We run robotics courses in schools and colleges and build our own course equipment. We need a small modular snake robot with a bumper sensor at its front, which students program, run on the classroom floor and help to repair.

1. We will build 30 a year.
2. It crawls without wheels on flat, dry indoor floors, at 1 m a minute or better, and can be steered to either side.
3. Every joint bends at least 80 degrees each way, so that classes can try curled and folded shapes.
4. The bumper tells a touch on the left from one on the right. It responds to 0.5 N or less and feels at least 50 mm to each side of the robot's centreline.
5. Laid out straight and ready to run, it fits a storage tray 320 mm long, 140 mm wide and 80 mm high.
6. It weighs no more than 400 g with its batteries.
7. It runs at 4.8 V from the 800 mAh AAA NiMH cells that we already charge. One set lasts a 45-minute lesson. Cells are changed without tools, and one switch cuts all power.
8. Its rear face takes the modules we already own, in line or turned a quarter turn. Their face is flat, 52 mm square, with four 3.2 mm holes for M3 screws on a 30 mm square.
9. Students will hold the joints fast while they are driven. With all joints held, the supply must stay on and no wire or connector may be overloaded.
10. A worn joint motor can be replaced with hand tools, without breaking the frame apart.

**Design reasoning**

**Three joints, the middle one turned**

A wave needs two joints that pitch up and down, and steering needs one that yaws. I chain pitch, yaw, pitch. Two pitch joints alone would crawl but not steer. A pitch and a yaw servo at all three places would add three 37 g servos, 111 g, to a robot of about 345 g, and break the 400 g limit.

The robot walks on the edges of its end plates. Each pitch joint swings 40 degrees, the two waves 110 degrees apart. I expect about 37 mm a wave, still to be tested. One metre a minute is then 27 waves a minute, and the peak joint speed is 2π × 0.45 × 40 = 113 deg/s.

**What one joint must lift**

In the worst moment of the wave, half the weight stands on the tail's rear edge. That is the battery holder's lower edge, 50 mm behind the joint axis and 30.5 mm below it: a lever of at most 58.6 mm. At 345 g the torque is 1.69 N × 0.0586 m = 0.099 N m. At the full 400 g it would be 0.115 N m.

A standard hobby servo gives 0.31 N m at stall, about 0.1 N m for good, and 260 deg/s at 4.8 V. The peak load passes once a wave, so this is enough. A 9 g micro servo stalls near 0.15 N m, so at the 400 g limit the peak would take 0.115 / 0.15 = 77% of its stall torque, too little in hand for a stiff floor or a worn gear.

**Fitting a servo into a 52 mm square**

The far end of the servo's lugs lies 37.5 mm from its shaft. Laid along the module it would need a longer module; stood upright it would stick out below. Tilted 45 degrees, it reaches 31.8 mm both backward and downward. That sets the module:

- The end plate's inner face stands 33 mm from the axis. With 3 mm plates a module is 72 mm long.
- The axis lies 6.5 mm off the centreline, so the lower edge is 32.5 mm below it. A centred axis would leave only 26 mm, and the lugs would drag on the floor.

Folded 90 degrees downward, one half's end plate passes the other half's lower edge with 0.5 mm to spare.

**Eighteen plates from one sheet**

Each module has two end plates, an outer arm, an inner arm, a horn arm and a servo plate, all of 3 mm acrylic. At 540 plates a year laser cutting needs no tooling, and one sheet thickness serves everything. The plates hold about 73 cm³: 87 g in acrylic, 197 g in aluminium of the same thickness. The extra 110 g would take the robot to about 455 g. The price is brittleness: a fall from a table may crack a plate.

The inner arm, horn arm and servo plate key into the ends of the end plates' windows and are cemented. The outer arm lies flush with its plate's edge, where no window can reach, so it is butted and cemented in a square jig.

**The idle side of the joint**

The horn alone would leave the servo's output bearing to take all the tilt, so each joint has a second pivot opposite. When the next joint stalls, its 0.31 N m twists this one. Pivot and servo bearing are about 39 mm apart, so the pivot carries 0.31 / 0.039 = 8 N.

An M3 screw and lock nut clamp a flanged brass bush to the inner arm. The outer arm turns on its 4.4 mm journal in a reamed 4.5 mm hole, at 8 / (4.4 × 3) = 0.6 MPa. The nut can thus be drawn tight without gripping the moving arm, which keeps 0.3 mm of end float. Sheet thicker than 3.3 mm would be gripped, so it must be measured before cutting. The screw's head lies in a counterbore, because the servo's floor is only 0.4 mm away.

**The driven side, and changing a servo**

A bought round horn drives the horn arm through two M1.6 screws tapped into the acrylic, 14.8 mm apart. At stall each carries 0.31 / 0.0148 = 21 N.

The servo sits in an open notch of the servo plate, whose back edge puts the shaft on the axis. Two diagonal M3 screws hold its lugs, and turned brass sleeves fill the oversize lug holes. The horn arm ends in a fork instead of a closed hole. To change a servo, unplug it, take off the horn and lug screws and set the joint to 75 degrees. Fork and notch then line up, and the servo slides out.

**Electronics between two modules**

A separate 72 mm electronics box would make the robot about 341 mm long, over the tray's 320 mm. Instead the controller stands crosswise between the middle and rear modules, in a bay of 10 + 1.6 + 3 = 14.6 mm. The spacers for the last 3 mm are rings cut from the plates' own sheet. The servo plugs reach through the end plates' windows.

A 10-way ribbon runs to the head, with a bight of slack beside the yaw servo. A full right turn closes the space between the yaw joint's arms, so that joint's inner arm has a 14 mm notch for the 12.7 mm ribbon.

**Whiskers**

One bumper plate on one switch could not tell left from right. I use two bought microswitches with 60 mm levers pointing opposite ways. End to end their bodies would be 55.4 mm wide, more than the face; stacked, they are 20.4 mm high. The tips reach 62 mm right and 56 mm left.

The switches stand on a drilled FR4 head board. Two cable ties hold them, and two acrylic rests bonded beneath take knocks off the solder tabs.

The lower whisker is 39.4 mm ahead of the front plate's lower edge and 12.8 mm above it, so it touches the floor at atan(12.8 / 39.4) = 18 degrees nose down. The head therefore swings about a point 25 degrees above straight, and dips only 15.

**Battery and wiring**

Four AAA cells in series give 4.8 V. Their flat holder hangs on the tail face by hook-and-loop tape. Three stalled servos draw 3 × 0.7 = 2.1 A. A 2.6 A resettable fuse sits at the holder's plus lug, so it guards the lead too; the power switch and the battery and servo connectors are rated 3 A.

A servo bears only about a third of its stall torque for good. Students will hold the joints all the same, and with the fuse alone a motor would overheat in their hands at 0.7 A. So each servo's ground wire returns through a 0.1 ohm shunt on the controller, which shows 0.7 × 0.1 = 0.07 V at stall. A guard chip beside the shunts, out of reach of the students' programs, reads them and pulls a held servo's pulse line to ground. That servo goes slack, and the supply stays on.

**Order of assembly**

1. Cement the outer arms to their end plates in the jig. The middle module's inner arm and servo plate go into their end plate on the bench too.
2. Bolt the middle module's rear half to the rear module's front end plate, with the controller between them.
3. Bolt the front module's rear plate to the middle module's front end plate before the front module's inner arm and servo plate go in, while a driver still reaches the screws.
4. At each joint fit the pivot first, since the servo covers its head. Then fit servo, horn arm and horn.
5. Solder the head board while its back is open, then screw it to the front end plate before the front joint is closed, while the nuts can still be reached.
6. Plug in the servo leads and ribbon, then fit the battery and plug in its lead.

**Check against the brief**

The model below still lacks the bar that point 4 calls for; it must be in it before the robot is released for building.

1. 30 a year: met, with no moulds or dies.
2. Crawl and steering: to be tested. The joints have the speed, 260 deg/s unloaded and 260 × (1 − 0.115 / 0.31) = 164 under the peak load, against 113 deg/s; the distance per wave is an estimate.
3. Bend: the frame allows 90 degrees each way at all three joints. The servo must turn 2 × 80 = 160 degrees; its travel isn't shown and has to be confirmed before release. The ribbon's life in bending is to be tested.
4. Bumper: reach met, 56 and 62 mm. Force met by rating at the tips, 0.15 N, and to be tested. It rises toward the hinges near the centreline: 0.15 × 60 / 18 = 0.5 N at 18 mm, so a touch closer in than that needs more than 0.5 N: missed there. A light bar must join the whiskers, bearing on each 50 mm from its hinge, so that a touch in the middle needs 2 × 0.15 × 60 / 50 = 0.36 N. How its ends are caught has still to be worked out: the levers lie 10.2 mm apart in height, and each must be free to swing about 9 mm there while the other stands still. Whether the nearer switch then still trips first is to be tested.
5. Tray: met, 284 × 118 mm, and about 68 mm high over the ribbon and battery lead.
6. Mass: met. Adding up the pieces gives about 345 g, which leaves 55 g for the missing bar.
7. Supply voltage, cell change and single switch: met, with 4 × 1.2 = 4.8 V, cells that snap into an open holder, and a switch that cuts motors and logic alike. Forty-five minutes allows an average of 0.8 / 0.75 = 1.07 A, about half the stall current: to be tested.
8. Rear face: hole pattern met, four 3.2 mm holes on a 30 mm square. The battery's loop tape is punched round the holes but is 1.2 mm thick, so a further module sits on short spacers. The battery then moves back and needs a longer lead. These spacers and that lead aren't in the model yet. Access to the nuts inside the finished tail is to be tested.
9. Held joints: connectors met by rating, 2.1 A against 3 A. The fuse's 2.6 A falls with heat, and it lies against the cell holder: what it still carries there has to be worked out from its derating curve. The wires, and the voltage that AAA cells keep up at 2.1 A, are to be tested. The guard chip stops a held servo's pulses and leaves the supply on. How soon it must act, and how long the servo must then cool, has to come from a heating test; until that is done, no servo may be held for long.
10. Servo change: met by the fork and notch; to be tried with students.

Weak spots, which the buyer has yet to judge:

- One of the two tapped M1.6 threads in each horn arm has only 1.8 mm of acrylic outside it. Whether that bears the 21 N of a stall has to be worked out; if not, the arm's tip must grow.
- Once the tail dips past 8 degrees, the battery holder's edge takes the floor, so it will wear and works against its tape. It needs a skid or a strap.
- The joints have no brakes: with the switch off, or a servo's pulses cut out, only gear friction holds them.
- Only the three servo ports in use have a shunt, so the guard chip doesn't protect the servo of a further module. Its port must first get a shunt that the chip reads and a pulse line that it can pull to ground, and the fuse a new size, for 4 × 0.7 = 2.8 A.
- The frames are open to dust.

design.py (build123d, millimetres) builds the pieces and their assembly, and ends with product, the parts list, where each made piece names the folder of its shop programs. Its other words: bodies: what moves as one, the first standing still; joins: how the copies of a body hold; joints: a tree, each at 0 in the pose drawn; holds_by: the pair that keeps a setting, or hand, or load; stops: copies that meet at the end of a range; cables: drawn only; order: each copy with the way it comes from, and how far; show: about six seconds of the product at work; in_place: wound, tied or threaded where it sits; yearly: how many are made in a year; spec: the ratings, loads, sizes and flows of such a product; drives: what moves each axis; tools: tool points with their payload. Part 1 of 2:

FILE: design.py
"""A pitch-yaw-pitch snake robot of three Y1 modules, with a two-whisker bumper head."""
from math import acos, atan2, cos, degrees, hypot, pi, radians, sin, tan

from build123d import *


HEAD_PITCH, YAW, TAIL_PITCH = 27, 13.5, 0
SWING = 90
WAVE, HEAD_LIFT, TAIL_DROOP = 40, 25, 15  # the crawl: each pitch joint's amplitude, and the offsets that keep the whiskers off the floor

# ---- Module. Its frame lies on the joint axis: x along it toward the horn, y toward the tail, z toward the servo's short end
SHEET, SIDE, MODULE = 3, 52, 72
RISE = 6.5  # the axis lies this far off the module's centre line
REACH = MODULE / 2 - SHEET
TOP, BOTTOM = SIDE / 2 - RISE, -SIDE / 2 - RISE
ARM_TIP, ARM_PLAY = 10, 0.8
OUTER_X = -SIDE / 2
INNER_X = OUTER_X + SHEET + ARM_PLAY
HORN_ARM_X = 19
BOLT_SQUARE, M3_HOLE = 30, 3.2  # the Y1 module face: it mates in line or turned 90 deg
CORNERS = [(x * BOLT_SQUARE / 2, y * BOLT_SQUARE / 2) for x, y in ((-1, 1), (1, 1), (1, -1), (-1, -1))]
WINDOW, WINDOW_W, WINDOW_H = 20, 40, 42  # a cross of two bars
TAB, HORN_TAB, TAB_PLAY = 2.8, 1.4, 0.15  # the inboard plates key into the ends of the window
NOTCH_END, NOTCH_ANGLE, NOTCH_W, NOTCH_R = (25.5, -10.5), 23, 14, 1.5  # the ribbon's way under the outer arm of the yaw joint
LEAD_IN = 0.5
SERVO_PLATE_NOSE = 18

# ---- Idle pivot. Screw and lock nut clamp a flanged bush to the inner arm, and the outer arm runs on the bush
PIVOT_L, SCREW_FIT = 10, 3.05  # SCREW_FIT: a hole that centres on an M3 screw
BEARING_D, JOURNAL_D, FLANGE_D, FLANGE_T, PIVOT_FLOAT = 4.5, 4.4, 7, 0.7, 0.2
BUSH_L = ARM_PLAY + SHEET + PIVOT_FLOAT
TURNED_CHAMFER, TOOL_NOSE = 0.15, 0.2

# ---- Servo, standard size: lug holes on 48 x 10, 25-tooth spline
SERVO_TILT, SERVO_PLAY, SERVO_GAP = 45, 0.2, 0.4  # SERVO_PLAY: at each end of its notch; SERVO_GAP: from its floor to the inner arm
SERVO_L, SERVO_W, SERVO_MID = 40.4, 19.8, 10  # SERVO_MID: from the shaft to the middle of the case
LUG_Z, LUG_T, LUG_SPAN, LUG_W, LUG_HOLE = 26.6, 2.5, 55, 18, 4.4
LUG_HOLES = [(SERVO_MID + x * 24, y * 5) for x, y in ((-1, 1), (1, -1), (-1, -1), (1, 1))]  # the first two take the screws
SLEEVE_D, SLEEVE_L = LUG_HOLE - 0.05, LUG_T - 0.2  # it fills a lug's grommet hole round the screw
CASE_SEAMS, CASE_TOP, BOSS_TOP, SHAFT_FOOT = (5, 24.5), 33.1, 36.1, 31
CASE_SCREWS = [(SERVO_MID + x * 17.7, y * 7.4) for x in (-1, 1) for y in (-1, 1)]
GROMMET_X, GROMMET_Z = SERVO_MID - SERVO_L / 2 - 2, 3
SERVO_X = INNER_X + SHEET + SERVO_GAP
SERVO_PLATE_X = SERVO_X + LUG_Z - SHEET
SPLINE_D, SPLINE_TEETH, SPLINE_L, SPLINE_TOP = 6, 25, 3.7, 40.6
HORN_D, HORN_T, HUB_D, HORN_SEAT = 21, 2, 9, 0.9
HORN_HOLE, HORN_CIRCLE, HORN_SCREW_D, HORN_SCREW_L = 1.7, 7.4, 1.6, 6  # two screws pass the horn's own holes into the tapped arm
HORN_SCREWS = [(0, side * HORN_CIRCLE) for side in (1, -1)]
HORN_X = HORN_ARM_X + SHEET
FORK, FORK_ANGLE = HUB_D + 0.2, -60  # at 75 deg of the joint the fork lines up with the servo's notch, and the servo slides out

# ---- Fasteners
NUT_FLATS, NUT_H, LOCK_NUT_H = 5.5, 2.4, 4
CHEESE_D, CHEESE_H, WAFER_D, WAFER_H, SPACER_D, BACK_SPACER_D = 5.5, 2, 7, 1, 6, 7
WAFER_SEAT = WAFER_D + 0.2
NECK_SCREW_L, LUG_SCREW_L, HEAD_SCREW_L, BAY_SCREW_L = 10, 12, 16, 25  # each stands three pitches or more out of its nut

# ---- Boards. Their frames: X across, Y up, Z forward from the underside
PITCH, PCB, PIN, PIN_GRIP, PIN_HOLE, PIN_TAIL = 2.54, 1.6, 0.64, 0.6, 1, 2.8
HEAD_GAP, CONTROLLER_GAP, BACK_GAP = 5, 10, SHEET
BAY = CONTROLLER_GAP + PCB + BACK_GAP
PERF_LEFT, PERF_RIGHT, PERF_H, PERF_R = -24.3, 23, 46, 1
PERF_SCREWS = CORNERS[:3]  # the lower switch covers the fourth corner
PERF_COLUMNS, PERF_ROWS = range(-9, 8), range(-9, 9)
TIE_SLOT, TIE_SLOTS = (5.4, 3.4), [(-3.8, 3.2), (-3.8, -14.6)]


def hole(column, row):
    """A hole of the perfboard's grid."""
    return column * PITCH, (row + 0.5) * PITCH


# 10-way box header and socket to IEC 60603-13
HEADER_AT, HEADER_PINS = hole(0, 4), [(k * PITCH, row * PITCH) for k in range(-2, 3) for row in (0, 1)]
HEADER_W, HEADER_T, HEADER_Y, HEADER_L, HEADER_FLOOR = 20.3, 8.9, 4.4, 8.9, 2.4
SOCKET_W, SOCKET_T, SOCKET_L, CLIP_H, KEY_W = 17.3, 6, 11, 5.5, 4
SOCKET_Y = HEADER_Y + HEADER_FLOOR
RIBBON_WAYS, RIBBON_PITCH, FOLD_R = 10, 1.27, 1.5
FOLD_Y = SOCKET_Y + SOCKET_L - 0.7
RESISTOR_L, RESISTOR_D, RESISTOR_SPAN, LEAD_D = 6.6, 2.4, 4 * PITCH, 0.6
RESISTORS = [(hole(5, 2), 0), (hole(-8, -1), 90)]

# Whisker switch, V3 size with 6.3 x 0.8 tabs. Its frame: the middle of the pair, on the board's face
PAIR_AT = (-3, -6)
SWITCH_L, SWITCH_H, SWITCH_T, SWITCH_END, SWITCH_BACK = 27.7, 15.7, 10.2, 12.5, 7.2
SWITCH_NOSE, SWITCH_FRONT, SWITCH_MID = SWITCH_END - SWITCH_L, SWITCH_BACK + SWITCH_H, SWITCH_T / 2
TAB_W, TAB_T, TAB_TIP, TAB_HOLE_X = 6.3, 0.8, 26, 21.9
NC_Z, NC_JOGGLE, NO_Z = SWITCH_FRONT - 5.3, 2.2, SWITCH_FRONT - 11.6
COM_X, COM_L = -2, 10
LEVER_L, LEVER_W, LEVER_T, LEVER_RAKE, LEVER_TRAVEL = 60, 4.3, 0.5, 8, 10
LEVER_X, LEVER_PIVOT_Z, LEVER_KNEE_Z = 0.4, SWITCH_FRONT - 1.5, SWITCH_FRONT + 1.3
PLUNGER_X, PLUNGER_W = SWITCH_END - 23.1, 2.8
TIE_T, BAND_W, BAND_Z, STRAP_W = 1, 3.6, 13.1, 2.4
LINK_HOLES, LINK_R, LINK_HOOK, LINK_KNEE = [hole(7, -1), hole(-9, -5)], 1, 4.2, 8
LINK_Z = NO_Z + TAB_T / 2 + LEAD_D / 2
COM_HOLES, COM_LINK_L = [hole(3, 0), hole(-5, -6)], 6
COM_LINK_Z = TAB_T + LEAD_D / 2
REST_X, REST_W, TENON_W = 10, 10, 4.2  # two rests, bonded to board and switches, take a knock or a snag off the tabs
REST_SLOT, REST_SLOTS = (3.4, 5.4), [(PAIR_AT[0] + side * REST_X, PAIR_AT[1]) for side in (1, -1)]
HEAD_SLOTS = [(spot, TIE_SLOT) for spot in TIE_SLOTS] + [(spot, REST_SLOT) for spot in REST_SLOTS]

# Controller
CONTROLLER = 50
SERVO_PORTS, SERVO_PORT_AT, PORTS_USED = 8, (-PITCH, 2 * PITCH), (5, 4)
PORT_BASE, PLUG_L, CRIMP = 2.5, 14, 1.3
TAIL_PORT_AT = (-7.5, 6)  # port 1 again, on the back of the board, for the tail servo
POWER_SWITCH_AT, SLIDER_TRAVEL, RESET_AT = (-20, 21), 2, (20, 22.4)
SWITCH_PINS, RESET_PINS = [(k * PITCH, 0) for k in (-1, 0, 1)], [(-2.25, 0), (2.25, 0)]
RESET_LEGS, LEG_HOLE = [(-3.5, -2.5), (3.5, -2.5)], 1.3  # the bracket of a PTS645 right-angle button
INLET_AT, INLET_PINS = (18, -5.5), [(0, 1.25), (0, -1.25)]  # JST XH
INLET_Z, INLET_FLOOR, INLET_MOUTH, INLET_PLUG_END = 3.2, 2.3, 7.5, 10
SHUNTS_AT, GUARD_AT = [(-8, -8), (0, -8), (8, -8)], (0, -14)  # one shunt for each servo, and the chip that reads them

# ---- Cell holder. Its frame: X across, Y up, Z backward from its floor
HOLDER_L, HOLDER_W, HOLDER_H, HOLDER_WALL = 52.5, 48, 12, 1.5
CELL_D, CELL_BAY, CELL_L, CELL_PITCH, CELL_Z = 10.3, 10.6, 44.3, 11.4, 6.3  # AAA, IEC R03
CONTACT_T, CONTACT_W, BUTTON_H = 0.4, 6, 0.4
CONTACT_X = HOLDER_L / 2 - HOLDER_WALL - CONTACT_T
CELL_PLUS_X = CONTACT_X - BUTTON_H
SPRING_L = CONTACT_X + CELL_PLUS_X - CELL_L
CELL_ROWS = [(1.5 - k) * CELL_PITCH for k in range(4)]
LUG_Y, LUG_END, TAIL_W = 10, 20, 2  # the two solder lugs lie under the floor, where the tail plate covers them
FUSE_L, FUSE_W, FUSE_T, FUSE_STRAP, STRAP_T = 21, 5, 0.8, 4, 0.15
FUSE_AT = (LUG_END + 3 - FUSE_L / 2, LUG_Y, -CONTACT_T)
WIRE_D, CLAMP_AT, CLAMP, CLAMP_T = 1.3, (13, 0), 8, 0.7
TAPE_W, LOOP_T, HOOK_T, TAPE_HOLE = 11, 1.2, 0.8, 7  # the loop tapes are punched round the face's bolt holes
LOOP_Y, HOOK_Y = (SIDE - TAPE_W) / 2, (HOLDER_W - TAPE_W) / 2

LOW = (Align.CENTER, Align.CENTER, Align.MIN)
HIGH = (Align.CENTER, Align.CENTER, Align.MAX)


def block(x, y, z):
    """A box between two values on each axis."""
    with BuildPart() as box:
        with Locations((sum(x) / 2, sum(y) / 2, sum(z) / 2)):
            Box(*(abs(b - a) for a, b in (x, y, z)))
    return box.part


def about(size, middle=0):
    return middle - size / 2, middle + size / 2


# ================================================================ Frame plates, 3 mm black acrylic

def end_plate(bars):
    """bars: the window's (left, right, height)."""
    with BuildPart() as plate:
        with BuildSketch():
            Rectangle(SIDE, SIDE)
            for left, right, height in bars:
                with Locations(((left + right) / 2, 0)):
                    Rectangle(right - left, height, mode=Mode.SUBTRACT)
        extrude(amount=SHEET)
        with Locations(*[(x, y, SHEET) for x, y in CORNERS]):
            Hole(M3_HOLE / 2)
    return plate.part


def make_driven_end_plate():
    return end_plate([(-WINDOW / 2, WINDOW / 2, WINDOW_H), (-WINDOW_W / 2, HORN_ARM_X + SHEET, WINDOW)])


def make_body_end_plate():
    return end_plate([(-WINDOW / 2, SERVO_PLATE_X + SHEET, WINDOW_H), (INNER_X, WINDOW_W / 2, WINDOW)])


def arm_outline(way, tab):
    """Two tangents from the end plate's corners to the round tip; way: the side of the axis on which the end plate lies; tab: its tab's length."""
    corners = [(way * REACH, TOP), (way * REACH, BOTTOM)]
    angles = [atan2(y, x) + turn * way * acos(ARM_TIP / hypot(x, y)) for (x, y), turn in zip(corners, (1, -1))]
    upper, lower = [(ARM_TIP * cos(a), ARM_TIP * sin(a)) for a in angles]
    with BuildSketch() as outline:
        with BuildLine():
            Polyline(upper, *corners, lower)
            ThreePointArc(lower, (-way * ARM_TIP, 0), upper)
        make_face()
        if tab:
            with Locations((way * (REACH + tab / 2), -RISE)):
                Rectangle(tab, WINDOW - TAB_PLAY)
            chamfer(outline.vertices().group_by(Axis.X)[-1 if way > 0 else 0], LEAD_IN)
    return outline.sketch


def make_outer_arm():
    """It is butted flush with three edges of its end plate."""
    outline = arm_outline(-1, tab=0)
    with BuildPart() as arm:
        extrude(outline, amount=SHEET, dir=(0, 0, 1))
        with Locations((0, 0, SHEET)):
            CounterSinkHole(BEARING_D / 2, (BEARING_D + LEAD_IN) / 2, counter_sink_angle=90)
    return arm.part


def make_inner_arm():
    outline = arm_outline(1, tab=TAB)
    with BuildPart() as arm:
        extrude(outline, amount=SHEET, dir=(0, 0, 1))
        with Locations((0, 0, SHEET)):
            CounterBoreHole(SCREW_FIT / 2, WAFER_SEAT / 2, WAFER_H)  # the screw's head lies flush under the servo
    return arm.part


def make_notched_inner_arm():
    """The yaw joint's. The ribbon lies in the notch, on the servo's floor, and the outer arm passes over it: a full right turn leaves the notch's end open."""
    plain = make_inner_arm()
    with BuildPart() as arm:
        add(plain)
        with BuildSketch():
            with Locations(Pos(*NOTCH_END) * Rot(0, 0, NOTCH_ANGLE)):
                RectangleRounded(REACH, NOTCH_W, NOTCH_R, align=(Align.MAX, Align.CENTER))
        extrude(amount=SHEET, mode=Mode.SUBTRACT)
        mouth = arm.edges(Select.LAST).filter_by(Axis.Z).sort_by(Axis.X)[:2]
        fillet(mouth, 2 * LEAD_IN)
    return arm.part


def make_horn_arm():
    outline = arm_outline(-1, tab=HORN_TAB)
    with BuildPart() as arm:
        extrude(outline, amount=SHEET, dir=(0, 0, 1))
        with BuildSketch(Plane.XY.rotated((0, 0, FORK_ANGLE))):  # the fork slips over the shaft and centres on the horn's hub
            with Locations((ARM_TIP, 0)):
                SlotCenterToCenter(2 * ARM_TIP, FORK)
            with Locations(*HORN_SCREWS):
                Circle(HORN_SCREW_D / 2)  # tapped M1.6
        extrude(amount=SHEET, mode=Mode.SUBTRACT)
        mouth = arm.edges(Select.LAST).filter_by(Axis.Z).sort_by(Rot(0, 0, FORK_ANGLE).x_axis)[-2:]
        fillet(mouth, 2 * LEAD_IN)
    return arm.part


def make_servo_plate():
    edge = -SERVO_W / 2 / cos(radians(SERVO_TILT))  # the slanted edge is flush with the servo's lower side
    slope = tan(radians(SERVO_TILT))
    with BuildPart() as plate:
        with BuildSketch() as outline:
            Polygon((REACH, TOP), (-SERVO_PLATE_NOSE, TOP), (-SERVO_PLATE_NOSE, edge + SERVO_PLATE_NOSE * slope), ((edge - BOTTOM) / slope, BOTTOM), (REACH, BOTTOM), align=None)
            with Locations((REACH + TAB / 2, -RISE)):
                Rectangle(TAB, WINDOW_H - TAB_PLAY)
            chamfer(outline.vertices().group_by(Axis.X)[-1], LEAD_IN)
            with Locations(Rot(0, 0, -SERVO_TILT)):
                with Locations((SERVO_MID, SERVO_W / 2)):  # the servo seats on the back of its notch, which puts its shaft on the axis
                    Rectangle(SERVO_L + 2 * SERVO_PLAY, SERVO_W + SERVO_PLAY, align=(Align.CENTER, Align.MAX), mode=Mode.SUBTRACT)
                with Locations(*LUG_HOLES):
                    Circle(M3_HOLE / 2, mode=Mode.SUBTRACT)
        extrude(amount=SHEET)
    return plate.part


def make_switch_rest():
    """It stands on edge under both switches, its tenon in a slot of the head board."""
    with BuildPart() as rest:
        with BuildSketch() as outline:
            Rectangle(REST_W, SWITCH_BACK, align=(Align.CENTER, Align.MIN))
            Rectangle(TENON_W, PCB, align=(Align.CENTER, Align.MAX))
            chamfer(outline.vertices().group_by(Axis.Y)[0], LEAD_IN)
        extrude(amount=SHEET)
    return rest.part


def make_back_spacer():
    """A ring between the controller and the end plate behind it."""
    with BuildPart() as spacer:
        with BuildSketch():
            Circle(BACK_SPACER_D / 2)
            Circle(M3_HOLE / 2, mode=Mode.SUBTRACT)
        extrude(amount=SHEET)
    return spacer.part


# ================================================================ Turned, brass

def make_pivot_bush():
    """The flange spreads the clamp over the inner arm and is the outer arm's thrust washer."""
    with BuildPart() as bush:
        Cylinder(FLANGE_D / 2, FLANGE_T, align=LOW)
        Cylinder(JOURNAL_D / 2, BUSH_L, align=LOW)
        fillet(bush.edges().filter_by(GeomType.CIRCLE).group_by(Axis.Z)[1].sort_by(SortBy.RADIUS)[0], TOOL_NOSE)
        chamfer(bush.edges().sort_by(Axis.Z)[-1], TURNED_CHAMFER)
        with Locations((0, 0, BUSH_L)):
            CounterSinkHole(SCREW_FIT / 2, SCREW_FIT / 2 + TURNED_CHAMFER, counter_sink_angle=90)
    return bush.part


def make_lug_sleeve():
    with BuildPart() as sleeve:
        Cylinder(SLEEVE_D / 2, SLEEVE_L, align=LOW)
        chamfer(sleeve.edges().sort_by(Axis.Z)[-1], TURNED_CHAMFER)
        with Locations((0, 0, SLEEVE_L)):
            CounterSinkHole(SCREW_FIT / 2, SCREW_FIT / 2 + TURNED_CHAMFER, counter_sink_angle=90)
    return sleeve.part


# ================================================================ Boards

def perf_holes():
    """The grid, less the holes that the screws and the slots take."""
    clear = lambda x, y: all(hypot(x - a, y - b) > 4.55 for a, b in PERF_SCREWS) and all(abs(x - a) > w / 2 + 1.3 or abs(y - b) > h / 2 + 1.3 for (a, b), (w, h) in HEAD_SLOTS)
    return [hole(c, r) for c in PERF_COLUMNS for r in PERF_ROWS if clear(*hole(c, r))]


def at(origin, pins):
    return [(origin[0] + x, origin[1] + y) for x, y in pins]


def make_head_board():
    with BuildPart() as board:
        with BuildSketch():
            with Locations(((PERF_LEFT + PERF_RIGHT) / 2, 0)):
                RectangleRounded(PERF_RIGHT - PERF_LEFT, PERF_H, PERF_R)
            for spot, size in HEAD_SLOTS:
                with Locations(spot):
                    RectangleRounded(*size, 1, mode=Mode.SUBTRACT)
            with Locations(*PERF_SCREWS):
                Circle(M3_HOLE / 2, mode=Mode.SUBTRACT)
            with Locations(*perf_holes()):
                Circle(PIN_HOLE / 2, mode=Mode.SUBTRACT)
        extrude(amount=PCB)
    return board.part


PORT_PINS = [(k * PITCH, row * PITCH) for k in range(SERVO_PORTS) for row in (1, 0, -1)]  # ground uppermost, supply, pulse


def make_controller_board():
    pins = at(HEADER_AT, HEADER_PINS) + at(SERVO_PORT_AT, PORT_PINS) + at(TAIL_PORT_AT, PORT_PINS[:3]) + at(POWER_SWITCH_AT, SWITCH_PINS) + at(RESET_AT, RESET_PINS) + at(INLET_AT, INLET_PINS)
    with BuildPart() as board:
        with BuildSketch():
            RectangleRounded(CONTROLLER, CONTROLLER, 1)
            with Locations(*CORNERS):
                Circle(M3_HOLE / 2, mode=Mode.SUBTRACT)
            with Locations(*pins):
                Circle(PIN_HOLE / 2, mode=Mode.SUBTRACT)
            with Locations(*at(RESET_AT, RESET_LEGS)):
                Circle(LEG_HOLE / 2, mode=Mode.SUBTRACT)
        extrude(amount=PCB)
    return board.part


def make_com_link():
    """Tinned wire from a plated hole, laid along a switch's COM tab."""
    with BuildPart() as link:
        with BuildLine():
            FilletPolyline((0, 0, -PIN_TAIL), (0, 0, COM_LINK_Z), (COM_LINK_L, 0, COM_LINK_Z), radius=LINK_R)
        with BuildSketch(Plane.XY.offset(-PIN_TAIL)):
            Circle(LEAD_D / 2)
        sweep()
    return link.part


def make_wire_link():
    """Tinned wire from the board, hooked over the edge of a switch's NO tab."""
    with BuildPart() as link:
        with BuildLine():
            FilletPolyline((0, 0, -PIN_TAIL), (0, 0, LINK_KNEE), (0, LINK_HOOK, LINK_KNEE), (0, LINK_HOOK, LINK_Z), (0, 0, LINK_Z), radius=LINK_R)
        with BuildSketch(Plane.XY.offset(-PIN_TAIL)):
            Circle(LEAD_D / 2)
        sweep()
    return link.part


# ================================================================ Bought: servo

def make_servo_case():
    near, far = about(SERVO_L, SERVO_MID)
    with BuildPart() as case:
        with BuildSketch():
            with Locations((SERVO_MID, 0)):
                RectangleRounded(SERVO_L, SERVO_W, 1)
        extrude(amount=CASE_TOP)
        chamfer(case.edges().group_by(Axis.Z)[-1], 0.8)
        for z in CASE_SEAMS:
            with BuildSketch(Plane.XY.offset(z)):
                with Locations((SERVO_MID, 0)):
                    Rectangle(SERVO_L + 1, SERVO_W + 1)
                    RectangleRounded(SERVO_L - 0.5, SERVO_W - 0.5, 0.8, mode=Mode.SUBTRACT)
            extrude(amount=0.3, mode=Mode.SUBTRACT)
        with BuildSketch(Plane.XY.offset(LUG_Z)) as lugs:
            with Locations((SERVO_MID, 0)):
                Rectangle(LUG_SPAN, LUG_W)
            chamfer(lugs.vertices(), 1.5)
            with Locations(*LUG_HOLES):
                Circle(LUG_HOLE / 2, mode=Mode.SUBTRACT)
        extrude(amount=LUG_T)
        with BuildSketch(Plane.XZ):  # a rib on each lug
            with Locations((SERVO_MID, LUG_Z + LUG_T)):
                Trapezoid(LUG_SPAN - 2, 2, 18, align=(Align.CENTER, Align.MIN))
        extrude(amount=0.7, both=True)
        with BuildSketch(Plane.XY.offset(CASE_TOP)):  # the hump over the gears
            Circle(8.8)
            with Locations((11, 0)):
                RectangleRounded(22, 9, 2)
        extrude(amount=1.5)
        with Locations((0, 0, CASE_TOP)):
            Cylinder(6.5, BOSS_TOP - CASE_TOP, align=LOW)
        add(block((GROMMET_X, near), about(6.5), about(3.6, GROMMET_Z)))
        with Locations((0, 0, SHAFT_FOOT)):
            Cylinder(SPLINE_D / 2 + 0.03, BOSS_TOP - SHAFT_FOOT, align=LOW, mode=Mode.SUBTRACT)
        with Locations(*CASE_SCREWS):
            Cylinder(1.9, 1.5, align=LOW, mode=Mode.SUBTRACT)
            Cylinder(0.9, 27.5, align=LOW, mode=Mode.SUBTRACT)
    return case.part


def make_case_screw():
    with BuildPart() as screw:
        Cylinder(1.7, 1.3, align=LOW)
        fillet(screw.edges().sort_by(Axis.Z)[-1], 0.6)
        Cylinder(0.9, 26, align=HIGH)
        cross_recess(1.3, 1.8)
    return screw.part


def spline_outline():
    radii = (SPLINE_D / 2, SPLINE_D / 2 - 0.3)
    with BuildSketch() as teeth:
        Polygon(*[(radii[k % 2] * cos(k * pi / SPLINE_TEETH), radii[k % 2] * sin(k * pi / SPLINE_TEETH)) for k in range(2 * SPLINE_TEETH)], align=None)
    return teeth.sketch


def make_servo_output():
    teeth = Pos(0, 0, SPLINE_TOP - SPLINE_L) * spline_outline()
    with BuildPart() as shaft:
        with Locations((0, 0, SHAFT_FOOT)):
            Cylinder(SPLINE_D / 2, SPLINE_TOP - SPLINE_L - SHAFT_FOOT - 0.2, align=LOW)
            Cylinder(SPLINE_D / 2 - 0.4, SPLINE_TOP - SHAFT_FOOT, align=LOW)
        extrude(teeth, amount=SPLINE_L)
        with Locations((0, 0, SPLINE_TOP)):
            Hole(1.25, 8)
    return shaft.part


def make_horn():
    floor = SERVO_X + SPLINE_TOP - HORN_X
    teeth = Pos(0, 0, floor - SPLINE_L) * spline_outline()
    with BuildPart() as horn:
        Cylinder(HORN_D / 2, HORN_T, align=LOW)
        chamfer(horn.edges().sort_by(Axis.Z)[-1], 0.4)
        Cylinder(HUB_D / 2, SPLINE_L - floor, align=HIGH)
        chamfer(horn.edges().sort_by(Axis.Z)[0], 0.5)
        extrude(teeth, amount=SPLINE_L, mode=Mode.SUBTRACT)
        with Locations((0, 0, HORN_T)):
            CounterBoreHole(1.35, 2.8, HORN_T - HORN_SEAT)
            with PolarLocations(HORN_CIRCLE, 4):
                Hole(HORN_HOLE / 2)
            with PolarLocations(8.5, 4, start_angle=45):
                Hole(HORN_HOLE / 2)
    return horn.part


# ================================================================ Bought: fasteners

def cross_recess(top, size):
    with Locations((0, 0, top)):
        Box(size, size / 4, size / 2, align=HIGH, mode=Mode.SUBTRACT)
        Box(size / 4, size, size / 2, align=HIGH, mode=Mode.SUBTRACT)


def make_slotted_screw(length):
    """ISO 1207, M3."""
    with BuildPart() as screw:
        Cylinder(CHEESE_D / 2, CHEESE_H, align=LOW)
        fillet(screw.edges().sort_by(Axis.Z)[-1], 0.4)
        Cylinder(1.5, length, align=HIGH)
        chamfer(screw.edges().sort_by(Axis.Z)[0], 0.3)
        with Locations((0, 0, CHEESE_H)):
            Box(CHEESE_D + 1, 0.8, 0.9, align=HIGH, mode=Mode.SUBTRACT)
    return screw.part


def make_pan_screw(d, length):
    """ISO 7045."""
    head = round(0.82 * d, 1)
    with BuildPart() as screw:
        Cylinder(d, head, align=LOW)
        fillet(screw.edges().sort_by(Axis.Z)[-1], head / 2)
        Cylinder(d / 2, length, align=HIGH)
        chamfer(screw.edges().sort_by(Axis.Z)[0], 0.25)
        cross_recess(head, d)
    return screw.part


def make_wafer_screw(length):
    """M3, with a wide, flat head."""
    with BuildPart() as screw:
        Cylinder(WAFER_D / 2, WAFER_H, align=LOW)
        fillet(screw.edges().sort_by(Axis.Z)[-1], 0.4)
        Cylinder(1.5, length, align=HIGH)
        chamfer(screw.edges().sort_by(Axis.Z)[0], 0.3)
        cross_recess(WAFER_H, 2.6)
    return screw.part


def make_nut(lock=False):
    """M3: ISO 4032, or ISO 10511 with its collar rolled over the nylon ring."""
    r, bore, high = NUT_FLATS / 2, 1.5, NUT_H
    with BuildPart() as nut:
        with BuildSketch():
            RegularPolygon(r, 6, major_radius=False)
        extrude(amount=high)
        with BuildSketch(Plane.XZ):
            Polygon((bore, 0), (r - 0.05, 0), (r + 0.55, 0.35), (r + 0.55, high - 0.35), (r - 0.05, high), (bore, high), align=None)
        revolve(axis=Axis.Z, mode=Mode.INTERSECT)
        if lock:
            with BuildSketch(Plane.XZ):
                Polygon((bore, high), (r - 0.15, high), (r - 0.15, LOCK_NUT_H - 0.4), (r - 0.55, LOCK_NUT_H), (bore + 0.35, LOCK_NUT_H),
                        (bore + 0.35, LOCK_NUT_H - 0.3), (bore, LOCK_NUT_H - 0.3), align=None)
            revolve(axis=Axis.Z)
    return nut.part


def make_spacer(length):
    with BuildPart() as spacer:
        Cylinder(SPACER_D / 2, length, align=LOW)
        chamfer(spacer.edges().filter_by(GeomType.CIRCLE), 0.3)
        Hole(M3_HOLE / 2)
    return spacer.part


# ================================================================ Bought: ribbon connectors. Their frame: the middle pin of the outer row, on the board's face

def make_header_pin(row):
    """Row 0 is the outer one, whose pins are the longer."""
    y, z = row * PITCH, HEADER_T / 2 + (0.5 - row) * PITCH
    with BuildPart() as pin:
        with BuildLine():
            FilletPolyline((0, y, -PIN_TAIL), (0, y, z), (0, SOCKET_Y + 5.5, z), radius=0.8)
        with BuildSketch(Plane.XY.offset(-PIN_TAIL)):
            with Locations((0, y)):
                Rectangle(PIN, PIN)
        sweep()
    return pin.part


def pin_holes(y, size):
    return [block(about(size, k * PITCH), y, about(size, HEADER_T / 2 + row * PITCH)) for k in range(-2, 3) for row in (-0.5, 0.5)]


def make_box_header():
    mouth = HEADER_Y + HEADER_L
    with BuildPart() as header:
        add(block(about(HEADER_W), (HEADER_Y, mouth), (0, HEADER_T)))
        add(block(about(SOCKET_W + 0.4), (SOCKET_Y, mouth), about(SOCKET_T + 0.4, HEADER_T / 2)), mode=Mode.SUBTRACT)
        add(block(about(KEY_W + 0.5), (SOCKET_Y - 0.8, mouth), (HEADER_T - 1.5, HEADER_T)), mode=Mode.SUBTRACT)  # keyway
        for side in (-1, 1):  # latch windows
            add(block((side * HEADER_W / 2, side * (HEADER_W / 2 - 1.3)), (HEADER_Y, mouth - 2.4), about(3.4, HEADER_T / 2)), mode=Mode.SUBTRACT)
        add(pin_holes((HEADER_Y, SOCKET_Y), PIN), mode=Mode.SUBTRACT)
        with BuildSketch(Plane.XY.offset(HEADER_T)):  # the moulded arrow at pin 1
            with Locations((-2 * PITCH, mouth - 1.4)):
                RegularPolygon(1.7, 3, rotation=-90)
        extrude(amount=-0.2, mode=Mode.SUBTRACT)
    return header.part


def make_ribbon_socket():
    top, z = SOCKET_Y + SOCKET_L, about(SOCKET_T, HEADER_T / 2)
    with BuildPart() as socket:
        add(block(about(SOCKET_W), (SOCKET_Y, top), z))
        add(block(about(KEY_W), (SOCKET_Y, HEADER_Y + HEADER_L + 0.3), (z[1], z[1] + 1)))  # key
        fillet(socket.edges(Select.LAST).filter_by(Axis.Z).group_by(Axis.Y)[0], 1)
        add(block(about(RIBBON_WAYS * RIBBON_PITCH + 0.2), about(RIBBON_PITCH + 0.1, FOLD_Y - FOLD_R), z), mode=Mode.SUBTRACT)
        add([block(about(SOCKET_W), about(0.2, FOLD_Y - FOLD_R), about(0.5, face)) for face in z], mode=Mode.SUBTRACT)  # the cap's seam
        add(clip_legs(), mode=Mode.SUBTRACT)
        add(pin_holes((SOCKET_Y, SOCKET_Y + 6), PIN_GRIP), mode=Mode.SUBTRACT)
    return socket.part


def clip_legs():
    """The strain relief's legs, in grooves down the socket's ends."""
    return [block((side * SOCKET_W / 2, side * (SOCKET_W / 2 - 0.8)), (SOCKET_Y + 4, SOCKET_Y + SOCKET_L), about(3, HEADER_T / 2)) for side in (-1, 1)]


def make_strain_relief():
    foot, half, ribbon = SOCKET_Y + SOCKET_L, SOCKET_W / 2, RIBBON_WAYS * RIBBON_PITCH + 0.2
    with BuildPart() as clip:
        with BuildSketch(Plane.XY.offset((HEADER_T - SOCKET_T) / 2)):
            with Locations((0, foot)):
                Polygon((-half, 0), (half, 0), (half, CLIP_H - 1.8), (half - 2, CLIP_H - 1.8), (half - 3, CLIP_H), (3 - half, CLIP_H), (2 - half, CLIP_H - 1.8), (-half, CLIP_H - 1.8), align=None)
                Rectangle(ribbon, 1.6, align=(Align.CENTER, Align.MIN), mode=Mode.SUBTRACT)
        extrude(amount=SOCKET_T)
        for side in (-1, 1):  # the bridge is thinner than its two posts
            add(block(about(ribbon + 0.4), (foot, foot + CLIP_H), about(2.4, (HEADER_T + side * SOCKET_T) / 2)), mode=Mode.SUBTRACT)
        add(clip_legs())
    return clip.part


def make_ribbon_fold():
    """The ribbon's end: through the socket, round its cap and back under the strain relief."""
    half, r = SOCKET_T / 2, RIBBON_PITCH / 2
    with BuildPart() as fold:
        with BuildLine():
            Line((0, -FOLD_R, -half), (0, -FOLD_R, half))
            ThreePointArc((0, -FOLD_R, half), (0, 0, half + FOLD_R), (0, FOLD_R, half))
            Line((0, FOLD_R, half), (0, FOLD_R, -half))
        with BuildSketch(Plane.XY.offset(-half)):
            with Locations((0, -FOLD_R)), GridLocations(RIBBON_PITCH, 0, RIBBON_WAYS, 1):
                Circle(r + 0.05)
        sweep()
    return fold.part


# ================================================================ Bought: the head's parts

def make_resistor():
    r, half = RESISTOR_D / 2, RESISTOR_L / 2
    with BuildPart() as resistor:
        with BuildSketch(Plane.XY.offset(r)) as section:
            Polygon((-half, LEAD_D / 2), (1 - half, LEAD_D / 2), (1 - half, 0), (half - 1, 0), (half - 1, LEAD_D / 2), (half, LEAD_D / 2),
                    (half, r), (half - 1.9, r), (half - 2.3, r - 0.2), (2.3 - half, r - 0.2), (1.9 - half, r), (-half, r), align=None)
            fillet([v for v in section.vertices() if abs(v.X) > half - 0.1 and v.Y > r - 0.1], 0.8)
        revolve(axis=Axis((0, 0, r), (1, 0, 0)))
    return resistor.part


def make_resistor_lead():
    half = RESISTOR_SPAN / 2
    with BuildPart() as lead:
        with BuildLine():
            FilletPolyline((-half, 0, -PIN_TAIL), (-half, 0, RESISTOR_D / 2), (1 - RESISTOR_L / 2, 0, RESISTOR_D / 2), radius=0.8)
        with BuildSketch(Plane.XY.offset(-PIN_TAIL)):
            with Locations((-half, 0)):
                Circle(LEAD_D / 2)
        sweep()
    return lead.part


SWITCH_SECTION = Plane.XZ.offset(-SWITCH_MID)


def strip(path, thick, wide, radius):
    """A bent strip of the switch, along a path of (x, z)."""
    with BuildPart() as part:
        with BuildLine():
            points = [(x, SWITCH_MID, z) for x, z in path]
            line = FilletPolyline(*points, radius=radius) if len(points) > 2 else Line(*points)
        with BuildSketch(Plane(points[0], x_dir=(0, 1, 0), z_dir=Vector(points[1]) - Vector(points[0]))):
            Rectangle(wide, thick)
        sweep()
    return part.part


def quick_connect(path):
    """A 6.3 x 0.8 tab to DIN 46244."""
    blade = strip(path, TAB_T, TAB_W, 0.7)
    with BuildPart() as tab:
        add(blade)
        chamfer(tab.edges().filter_by(Axis.Z).group_by(Axis.X)[-1], 0.9)
        with Locations((path[-1][0] - (TAB_TIP - TAB_HOLE_X), SWITCH_MID, path[-1][1])):
            Cylinder(0.8, 2 * TAB_T, mode=Mode.SUBTRACT)
    return tab.part


def make_nc_tab():
    return quick_connect([(SWITCH_END - 2, NC_Z), (SWITCH_END + 3, NC_Z), (SWITCH_END + 4, NC_Z + NC_JOGGLE), (TAB_TIP, NC_Z + NC_JOGGLE)])


def make_no_tab():
    return quick_connect([(SWITCH_END - 2, NO_Z), (TAB_TIP, NO_Z)])


def make_com_tab():
    return quick_connect([(COM_X, SWITCH_BACK + 2), (COM_X, TAB_T / 2), (COM_X + COM_L, TAB_T / 2)])


def make_switch_body():
    middle, face = (SWITCH_END + SWITCH_NOSE) / 2, Plane.XZ.offset(-SWITCH_T)
    holes = [(SWITCH_END - 2.8, SWITCH_FRONT - 2.8), (SWITCH_END - 25, SWITCH_FRONT - 13.1)]
    with BuildPart() as body:
        with BuildSketch(SWITCH_SECTION):
            with Locations((middle, SWITCH_BACK + SWITCH_H / 2)):
                RectangleRounded(SWITCH_L, SWITCH_H, 2.4)
            with Locations(*holes):
                Circle(1.45, mode=Mode.SUBTRACT)
        extrude(amount=SWITCH_MID, both=True)
        with BuildSketch(face):  # a collar round each mounting hole
            with Locations(*holes):
                Circle(2.3)
                Circle(1.45, mode=Mode.SUBTRACT)
        extrude(amount=-0.3)
        with BuildSketch(face):  # rivet dimples
            with Locations((middle, SWITCH_FRONT - 3), (middle - 1.5, SWITCH_BACK + 2.4)):
                Circle(1.5)
        extrude(amount=0.8, mode=Mode.SUBTRACT)
        front = (SWITCH_FRONT - 0.3, SWITCH_FRONT)  # the cover's seam
        add([block((SWITCH_NOSE, SWITCH_END - 6), about(0.2, 2.6), front), block(about(0.2, SWITCH_END - 6), (0, 2.7), front)], mode=Mode.SUBTRACT)
        add(block((SWITCH_NOSE, SWITCH_NOSE + 0.3), about(0.2, SWITCH_T - 1), (SWITCH_BACK, SWITCH_FRONT)), mode=Mode.SUBTRACT)  # the mould's line on the nose
        wide = about(LEVER_W + 0.2, SWITCH_MID)
        add(block(about(1.4, LEVER_X - 0.1), wide, (LEVER_PIVOT_Z - 0.55, SWITCH_FRONT)), mode=Mode.SUBTRACT)  # the lever's seat
        add(block(about(1.2, LEVER_X - 5), wide, (SWITCH_FRONT - 2, SWITCH_FRONT)), mode=Mode.SUBTRACT)  # the spare seat
        add(block((PLUNGER_X - PLUNGER_W / 2 - 0.9, PLUNGER_X + PLUNGER_W / 2 + 0.5), wide, (SWITCH_FRONT - 4, SWITCH_FRONT)), mode=Mode.SUBTRACT)
        add([block((SWITCH_END - 2, SWITCH_END), about(TAB_W, SWITCH_MID), about(TAB_T, z)) for z in (NC_Z, NO_Z)], mode=Mode.SUBTRACT)
        add(block(about(TAB_T, COM_X), about(TAB_W, SWITCH_MID), (SWITCH_BACK, SWITCH_BACK + 2)), mode=Mode.SUBTRACT)
    return body.part


def make_lever():
    rake = radians(LEVER_RAKE)
    blade = strip([(LEVER_X, LEVER_PIVOT_Z), (LEVER_X, LEVER_KNEE_Z), (LEVER_X - LEVER_L * cos(rake), LEVER_KNEE_Z + LEVER_L * sin(rake))], LEVER_T, LEVER_W, 0.8)
    with BuildPart() as lever:
        add(blade)
        with Locations((LEVER_X, SWITCH_MID, LEVER_PIVOT_Z)):
            Cylinder(0.5, LEVER_W, rotation=(90, 0, 0))
    return lever.part


def make_plunger():
    rake = radians(LEVER_RAKE)
    top = lambda x: LEVER_KNEE_Z + (LEVER_X - x) * tan(rake) - LEVER_T / 2 / cos(rake)
    left, right = about(PLUNGER_W, PLUNGER_X)
    with BuildPart() as plunger:
        with BuildSketch(SWITCH_SECTION) as section:
            Polygon((left, SWITCH_FRONT - 1), (right, SWITCH_FRONT - 1), (right, top(right)), (left, top(left)), align=None)
            fillet(section.vertices().sort_by(Axis.Y)[-2:], 0.7)
        extrude(amount=2.1, both=True)
    return plunger.part


def make_band_tie():
    """The cable tie round both switches, its head on the upper one's corner."""
    half = [(SWITCH_END, SWITCH_T), (SWITCH_NOSE, SWITCH_T), (SWITCH_NOSE, 0)]
    with BuildPart() as tie:
        with BuildSketch(Plane.XY.offset(BAND_Z)):
            inside = Polygon(*half, *[(-x, -y) for x, y in half], align=None)
            offset(amount=TIE_T)
            add(inside, mode=Mode.SUBTRACT)
        extrude(amount=BAND_W)
        add(block((SWITCH_NOSE - 2.5, SWITCH_NOSE + 3), (SWITCH_T, SWITCH_T + 4), about(5.5, BAND_Z + BAND_W / 2)))
        add(block(about(2.8, SWITCH_NOSE + 0.1), (SWITCH_T + 2, SWITCH_T + 4), about(BAND_W + 0.2, BAND_Z + BAND_W / 2)), mode=Mode.SUBTRACT)
        add(block((SWITCH_NOSE - TIE_T, SWITCH_NOSE), (SWITCH_T + 2, SWITCH_T + 3.8), (BAND_Z, BAND_Z + BAND_W)))  # its cut end
    return tie.part


def make_strap_tie():
    """The cable tie through the board and round both COM tabs."""
    span = SWITCH_T + TAB_W
    with BuildPart() as tie:
        with BuildSketch(Plane.YZ):
            with Locations((0, (TAB_T - PCB) / 2)):
                inside = Rectangle(span, TAB_T + PCB)
            offset(amount=0.8)
            add(inside, mode=Mode.SUBTRACT)
        extrude(amount=STRAP_W / 2, both=True)
        add(block(about(4.4), about(4.4), (-PCB - 3.4, -PCB)))
    return tie.part


def make_solder_bead():
    """The joint of a wire link on its tab."""
    with BuildPart() as bead:
        with BuildSketch(Plane.XZ):
            with Locations((0, NO_Z + TAB_T / 2)):
                Ellipse(2.2, 1.6)
                Rectangle(3, 2, align=(Align.MIN, Align.MIN), mode=Mode.INTERSECT)
        revolve(axis=Axis.Z)
        add(block(about(LEAD_D), (0, LINK_HOOK), about(LEAD_D, LINK_Z)), mode=Mode.SUBTRACT)
    return bead.part


# ================================================================ Bought: the controller's parts, each on the board's face

def pins(places, top=0):
    return [block(about(PIN, x), about(PIN, y), (-PIN_TAIL, top)) for x, y in places]


def make_servo_header(ports):
    with BuildPart() as header:
        add(block((-PITCH / 2, (ports - 0.5) * PITCH), about(3 * PITCH), (0, PORT_BASE)))
        add(pins(PORT_PINS[:3 * ports], PORT_BASE), mode=Mode.SUBTRACT)
    return header.part


def make_port_pin():
    with BuildPart() as pin:
        add(pins([(0, 0)], PORT_BASE + 5.8))
        chamfer(pin.edges().group_by(Axis.Z)[-1], 0.15)
    return pin.part


def make_crimp_contact(length):
    """The socket that grips a pin, and takes its wire at the far end."""
    with BuildPart() as socket:
        Box(CRIMP, CRIMP, length, align=LOW)
        Box(PIN_GRIP, PIN_GRIP, min(6.5, length - 2), align=LOW, mode=Mode.SUBTRACT)
    return socket.part


def make_servo_plug():
    with BuildPart() as plug:
        add(block(about(2.5), about(7.8), (0, PLUG_L)))
        add(block((0.55, 1.25), (-4.6, -3.9), (0, PLUG_L - 4)))  # the J plug's key
        add([block(about(CRIMP), about(CRIMP, k * PITCH), (0, PLUG_L)) for k in (-1, 0, 1)], mode=Mode.SUBTRACT)
        add([block((-1.25, -0.85), about(1.5, k * PITCH), (5, 9)) for k in (-1, 0, 1)], mode=Mode.SUBTRACT)
    return plug.part


def make_power_switch():
    with BuildPart() as switch:
        add(block(about(10.4), (-1.4, 4.2), (0, 5.5)))
        fillet(switch.edges().filter_by(Axis.Y), 0.5)
        add(block(about(6.6 + SLIDER_TRAVEL), (2.7, 4.2), about(3.1, 2.75)), mode=Mode.SUBTRACT)
        add(block(about(3), (1.6, 2.1), (5.1, 5.5)), mode=Mode.SUBTRACT)
        add(pins(SWITCH_PINS))
    return switch.part


def make_slider():
    with BuildPart() as slider:
        add(block(about(6.6), (2.7, 5), about(3, 2.75)))
        add(block(about(1.6), (5, 5.6), about(3, 2.75)))
    return slider.part


def make_reset_button():
    """PTS645, right angle: the finger's push goes through the bracket's two cheeks and legs into the board."""
    front, back, high = 2.6, -4.2, 7
    with BuildPart() as button:
        add(block(about(6), (-0.9, front), (1, high)))
        add(block(about(7.4), (front - 0.4, front), (0, high)))
        for x, y in RESET_LEGS:
            add(block(about(0.4, x), (back, front), (0, high)))
            add(block(about(0.4, x), about(0.9, y), (-PIN_TAIL, 0)))
        with Locations((0, front, 4)):
            Cylinder(1.75, 0.55, rotation=(-90, 0, 0), align=LOW)
        add(pins(RESET_PINS, 1))
    return button.part


def make_power_inlet():
    with BuildPart() as inlet:
        add(block((1, INLET_MOUTH), about(7.4), (0, 6.1)))
        add(block((INLET_FLOOR, INLET_MOUTH), about(5.9), about(4.3, INLET_Z)), mode=Mode.SUBTRACT)
        add(block((3.5, INLET_MOUTH), about(1.2), (INLET_Z, 6.1)), mode=Mode.SUBTRACT)  # keyway
        add([block((1, INLET_FLOOR), about(PIN, y), about(PIN, INLET_Z)) for _, y in INLET_PINS], mode=Mode.SUBTRACT)
    return inlet.part


def make_inlet_pin():
    with BuildPart() as pin:
        with BuildLine():
            FilletPolyline((0, 0, -PIN_TAIL), (0, 0, INLET_Z), (INLET_MOUTH - 1, 0, INLET_Z), radius=0.8)
        with BuildSketch(Plane.XY.offset(-PIN_TAIL)):
            Rectangle(PIN, PIN)
        sweep()
    return pin.part


def make_shunt():
    """A chip resistor, size 2512."""
    return block(about(6.3), about(3.1), (0, 0.6))


def make_guard_chip():
    """SO-14."""
    with BuildPart() as chip:
        add(block(about(8.6), about(3.9), (0.2, 1.7)))
        add([block(about(0.4, k * 1.27), about(6), (0, 0.9)) for k in range(-3, 4)])
    return chip.part


def make_power_plug():
    with BuildPart() as plug:
        add(block((INLET_FLOOR, INLET_PLUG_END), about(5.8), about(4.2, INLET_Z)))
        add(block((INLET_PLUG_END - 1, INLET_PLUG_END), about(7.3), about(4.2, INLET_Z)))
        add(block((4, INLET_PLUG_END), about(1), (INLET_Z, 6)))  # key
        add([block((INLET_FLOOR, INLET_PLUG_END), about(CRIMP, y), about(CRIMP, INLET_Z)) for _, y in INLET_PINS], mode=Mode.SUBTRACT)
    return plug.part


# ================================================================ Bought: cell holder, its inside

def tail(row):
    """An end contact's strip: along the wall, down through the floor, and under it as a solder lug."""
    x, y = (CONTACT_X, CONTACT_X + CONTACT_T), LUG_Y if row > 0 else -LUG_Y
    return [block(x, about(TAIL_W, row), (1.4, CELL_Z)), block(x, (y, row), (1.4, 2.6)), block(x, about(TAIL_W, y), (0, 2.6)),
            block((LUG_END, x[1]), about(TAIL_W, y), (-CONTACT_T, 0))]


def rivet(y):
    """It holds a contact to the end wall."""
    with BuildPart() as part:
        with Locations(Plane.YZ.offset(HOLDER_L / 2) * Pos(y, CELL_Z)):
            Cylinder(0.8, HOLDER_WALL, align=HIGH)
            Cylinder(1.4, 0.4, align=HIGH)
    return part.part


def make_cell_holder():
    inside = HOLDER_L - 2 * HOLDER_WALL
    with BuildPart() as holder:
        Box(HOLDER_L, HOLDER_W, HOLDER_H, align=LOW)
        fillet(holder.edges().filter_by(Axis.Z), 1)
        with BuildSketch(Plane.YZ):  # troughs, whose lips keep the cells in
            with Locations(*[(y, CELL_Z) for y in CELL_ROWS]):
                Circle(CELL_BAY / 2)
                Rectangle(CELL_D - 0.6, HOLDER_H, align=(Align.CENTER, Align.MIN))
        extrude(amount=inside / 2, both=True, mode=Mode.SUBTRACT)
        wide = about(HOLDER_W - 2.2)
        add([block((side * inside / 2, side * 9), wide, (CELL_Z, HOLDER_H)) for side in (-1, 1)], mode=Mode.SUBTRACT)  # finger room
        add([block((side * inside / 2, side * (inside / 2 - 1)), wide, (1, HOLDER_H)) for side in (-1, 1)], mode=Mode.SUBTRACT)
        add(tail(CELL_ROWS[0]) + tail(CELL_ROWS[3]), mode=Mode.SUBTRACT)
        add([Rot(0, 0, end) * rivet(y) for y in CELL_ROWS for end in (0, 180)], mode=Mode.SUBTRACT)
    return holder.part


def contact(spring_y=None, button_y=None, more=()):
    """A plate on the holder's end wall, with the spring for a cell's base and the button for a cell's cap."""
    rows = [y for y in (spring_y, button_y) if y is not None]
    with BuildPart() as plate:
        add([block((CONTACT_X, CONTACT_X + CONTACT_T), (min(rows) - CONTACT_W / 2, max(rows) + CONTACT_W / 2), about(CONTACT_W, CELL_Z)), *map(rivet, rows), *more])
        if spring_y is not None:
            with Locations((CONTACT_X, spring_y, CELL_Z)):
                Cone(2.9, 1.8, SPRING_L, rotation=(0, -90, 0), align=LOW)
        if button_y is not None:
            with Locations((CONTACT_X, button_y, CELL_Z)):
                Cylinder(1.8, BUTTON_H, rotation=(0, -90, 0), align=LOW)
    return plate.part


def make_link_contact():
    return contact(CELL_PITCH / 2, -CELL_PITCH / 2)


def make_plus_contact():
    return contact(button_y=CELL_ROWS[0], more=tail(CELL_ROWS[0]))


def make_minus_contact():
    return contact(spring_y=CELL_ROWS[3], more=tail(CELL_ROWS[3]))

def make_pack_fuse():
    """A resettable strap fuse: one nickel strap is soldered on the plus lug, the other takes the red wire."""
    with BuildPart() as fuse:
        Box(FUSE_L, FUSE_W - 1, STRAP_T, align=HIGH)
        Box(FUSE_L - 2 * FUSE_STRAP, FUSE_W, FUSE_T, align=HIGH)
    return fuse.part


def make_lead_clamp():
    """Its jaw pinches both battery wires, so that neither a pull nor the tail's stroke reaches their solder."""
    with BuildPart() as clamp:
        Box(CLAMP, CLAMP, CLAMP_T, align=HIGH)
        Box(CLAMP - 2, 2 * (WIRE_D + CLAMP_T), WIRE_D + 2 * CLAMP_T, align=HIGH)
        fillet(clamp.edges().filter_by(Axis.X).group_by(Axis.Z)[0], CLAMP_T)
        add(block(about(CLAMP), about(2 * WIRE_D), (-CLAMP_T - WIRE_D, -CLAMP_T)), mode=Mode.SUBTRACT)
    return clamp.part


def make_cell():
    with BuildPart() as cell:
        Cylinder(CELL_D / 2, CELL_L - 1.2, align=LOW)
        chamfer(cell.edges().filter_by(GeomType.CIRCLE), 0.4)
        Cylinder(1.85, CELL_L, align=LOW)
    return cell.part


def make_tape(thick):
    with BuildPart() as tape:
        Box(SIDE - 2, TAPE_W, thick, align=LOW)
    return tape.part


def punched(strip, y):
    """A loop tape that lies at y on the tail face, less the room for the screws or spacers of a further module."""
    with BuildPart() as tape:
        add(strip)
        with Locations(*at((0, -y), CORNERS)):
            Cylinder(TAPE_HOLE / 2, 4 * SHEET, mode=Mode.SUBTRACT)
    return tape.part


def make_lower_loop_tape():
    return punched(make_tape(LOOP_T), -HOOK_Y)


def make_wrapped_tape():
    """The upper loop tape runs round the plate's edge and back as far as the servo plate."""
    with BuildPart() as tape:
        add(block((-SIDE / 2 - LOOP_T, SIDE / 2 - 1), about(TAPE_W), (-SHEET - LOOP_T, LOOP_T)))
        fillet(tape.edges().filter_by(Axis.Y).group_by(Axis.X)[0], LOOP_T)
        add(block(about(SIDE), about(TAPE_W), (-SHEET, 0)), mode=Mode.SUBTRACT)
        add(block((-SERVO_PLATE_X - SHEET - 0.5, SIDE / 2), about(TAPE_W), (-SHEET - LOOP_T, -SHEET)), mode=Mode.SUBTRACT)
    return punched(tape.part, LOOP_Y)


# ================================================================ Places

# The axes of the straight chain, which starts from the face between the front and middle modules
AXES = [Pos(0, -MODULE / 2, -BOTTOM), Pos(RISE, MODULE / 2, SIDE / 2) * Rot(0, 90, 0), Pos(0, 1.5 * MODULE + BAY, -BOTTOM)]
turned = lambda axis, angle: axis * Rot(angle, 0, 0) * axis.inverse()
LINKS = {"head": turned(AXES[0], -HEAD_PITCH), "neck": Location(), "trunk": turned(AXES[1], -YAW)}
LINKS["tail"] = LINKS["trunk"] * turned(AXES[2], TAIL_PITCH)
DRIVEN_LINKS, BODY_LINKS = ("head", "neck", "trunk"), ("neck", "trunk", "tail")
DRIVEN = [LINKS[link] * axis for link, axis in zip(DRIVEN_LINKS, AXES)]
BODY = [LINKS[link] * axis for link, axis in zip(BODY_LINKS, AXES)]

across = lambda x: Location(Plane.YZ.offset(x))  # square to a module's axis, Z toward the horn
crosswise = lambda y: Pos(0, y, -RISE) * Rot(90, 0, 0)  # parallel to a module's faces, Z forward
FLIP = Rot(180, 0, 0)
SERVOS = [half * across(SERVO_X) * Rot(0, 0, -SERVO_TILT) for half in BODY]
HORNS = [half * across(HORN_X) * Rot(0, 0, FORK_ANGLE) for half in DRIVEN]
NECK_FACE = BODY[0] * crosswise(MODULE / 2)
HEAD_FACE = DRIVEN[0] * crosswise(-MODULE / 2)
PERF = HEAD_FACE * Pos(0, 0, HEAD_GAP + PCB)  # the head board's face
CTRL = DRIVEN[2] * crosswise(-MODULE / 2 - BACK_GAP - PCB)  # the controller's face
TAIL_FACE = BODY[2] * crosswise(MODULE / 2) * Rot(0, 180, 0)
HOLDER = TAIL_FACE * Pos(0, 0, LOOP_T + HOOK_T)
HEADERS = [PERF * Pos(*HEADER_AT), CTRL * Pos(*HEADER_AT)]
FOLDS = [HEADERS[0] * Pos(0, FOLD_Y, HEADER_T / 2), HEADERS[1] * Pos(0, FOLD_Y, HEADER_T / 2) * Rot(0, 180, 0)]
PAIR = PERF * Pos(*PAIR_AT)
SWITCHES = [PAIR, PAIR * Rot(0, 0, 180)]
WIRE_LINKS = [PERF * Pos(*spot) * Rot(0, 0, angle) for spot, angle in zip(LINK_HOLES, (0, 180))]
COM_AIMS = at(PAIR_AT, [(side * (COM_X + COM_L - TAB_TIP + TAB_HOLE_X), side * SWITCH_MID) for side in (1, -1)])  # the holes in the COM tabs
COM_LINKS = [PERF * Pos(x, y) * Rot(0, 0, degrees(atan2(b - y, a - x))) for (x, y), (a, b) in zip(COM_HOLES, COM_AIMS)]
TAIL_PORT = CTRL * Pos(*TAIL_PORT_AT, -PCB) * Rot(0, 180, 0)
PLUGS = [CTRL * Pos(*SERVO_PORT_AT) * Pos(port * PITCH, 0, PORT_BASE) for port in PORTS_USED] + [TAIL_PORT * Pos(0, 0, PORT_BASE)]
NECK_BOLTS = [NECK_FACE * Pos(x, y) * Rot(0, 0, 50) * (Location() if k % 2 else FLIP) for k, (x, y) in enumerate(CORNERS)]  # head and nut by turns

if __name__ == "__main__":
    driven_end_plate, body_end_plate, servo_plate = make_driven_end_plate(), make_body_end_plate(), make_servo_plate()
    outer_arm, inner_arm, horn_arm = make_outer_arm(), make_inner_arm(), make_horn_arm()
    servo_case, case_screw, servo_output, horn = make_servo_case(), make_case_screw(), make_servo_output(), make_horn()
    neck_screw, head_screw, bay_screw = make_slotted_screw(NECK_SCREW_L), make_slotted_screw(HEAD_SCREW_L), make_slotted_screw(BAY_SCREW_L)
    shaft_screw, horn_screw = make_pan_screw(2.5, 8), make_pan_screw(HORN_SCREW_D, HORN_SCREW_L)
    pivot_screw, pivot_bush, lug_screw, lug_sleeve = make_wafer_screw(PIVOT_L), make_pivot_bush(), make_wafer_screw(LUG_SCREW_L), make_lug_sleeve()
    nut, lock_nut, switch_rest, com_link = make_nut(), make_nut(lock=True), make_switch_rest(), make_com_link()
    head_spacer, bay_spacer, back_spacer = make_spacer(HEAD_GAP), make_spacer(CONTROLLER_GAP), make_back_spacer()
    box_header, long_pin, short_pin = make_box_header(), make_header_pin(0), make_header_pin(1)
    ribbon_socket, strain_relief, ribbon_fold = make_ribbon_socket(), make_strain_relief(), make_ribbon_fold()
    resistor, resistor_lead, wire_link, solder_bead = make_resistor(), make_resistor_lead(), make_wire_link(), make_solder_bead()
    switch_body, lever, plunger = make_switch_body(), make_lever(), make_plunger()
    nc_tab, no_tab, com_tab = make_nc_tab(), make_no_tab(), make_com_tab()
    servo_plug, port_pin, inlet_pin = make_servo_plug(), make_port_pin(), make_inlet_pin()
    servo_contact, power_contact = make_crimp_contact(PLUG_L), make_crimp_contact(INLET_PLUG_END - INLET_FLOOR)
    link_contact, cell, hook_tape = make_link_contact(), make_cell(), make_tape(HOOK_T)
    shunt = make_shunt()

    assembly = Compound(children=[
        *[half * crosswise(-REACH) * driven_end_plate for half in DRIVEN],  # Driven end plate
        *[half * across(OUTER_X) * outer_arm for half in DRIVEN],  # Outer arm
        *[half * across(HORN_ARM_X) * horn_arm for half in DRIVEN],  # Horn arm
        *[half * crosswise(MODULE / 2) * body_end_plate for half in BODY],  # Body end plate
        *[half * across(INNER_X) * inner_arm for half in BODY[::2]],  # Inner arm
        BODY[1] * across(INNER_X) * make_notched_inner_arm(),  # Notched inner arm-1
        *[half * across(SERVO_PLATE_X) * servo_plate for half in BODY],  # Servo plate
        *[servo * servo_case for servo in SERVOS],  # Servo case
        *[servo * Pos(x, y, 1.5) * FLIP * case_screw for servo in SERVOS for x, y in CASE_SCREWS],  # Servo case screw
        *[place * Pos(0, 0, SERVO_X - HORN_X) * servo_output for place in HORNS],  # Servo output
        *[servo * Pos(x, y, LUG_Z + SLEEVE_L) * FLIP * lug_sleeve for servo in SERVOS for x, y in LUG_HOLES[:2]],  # Lug sleeve
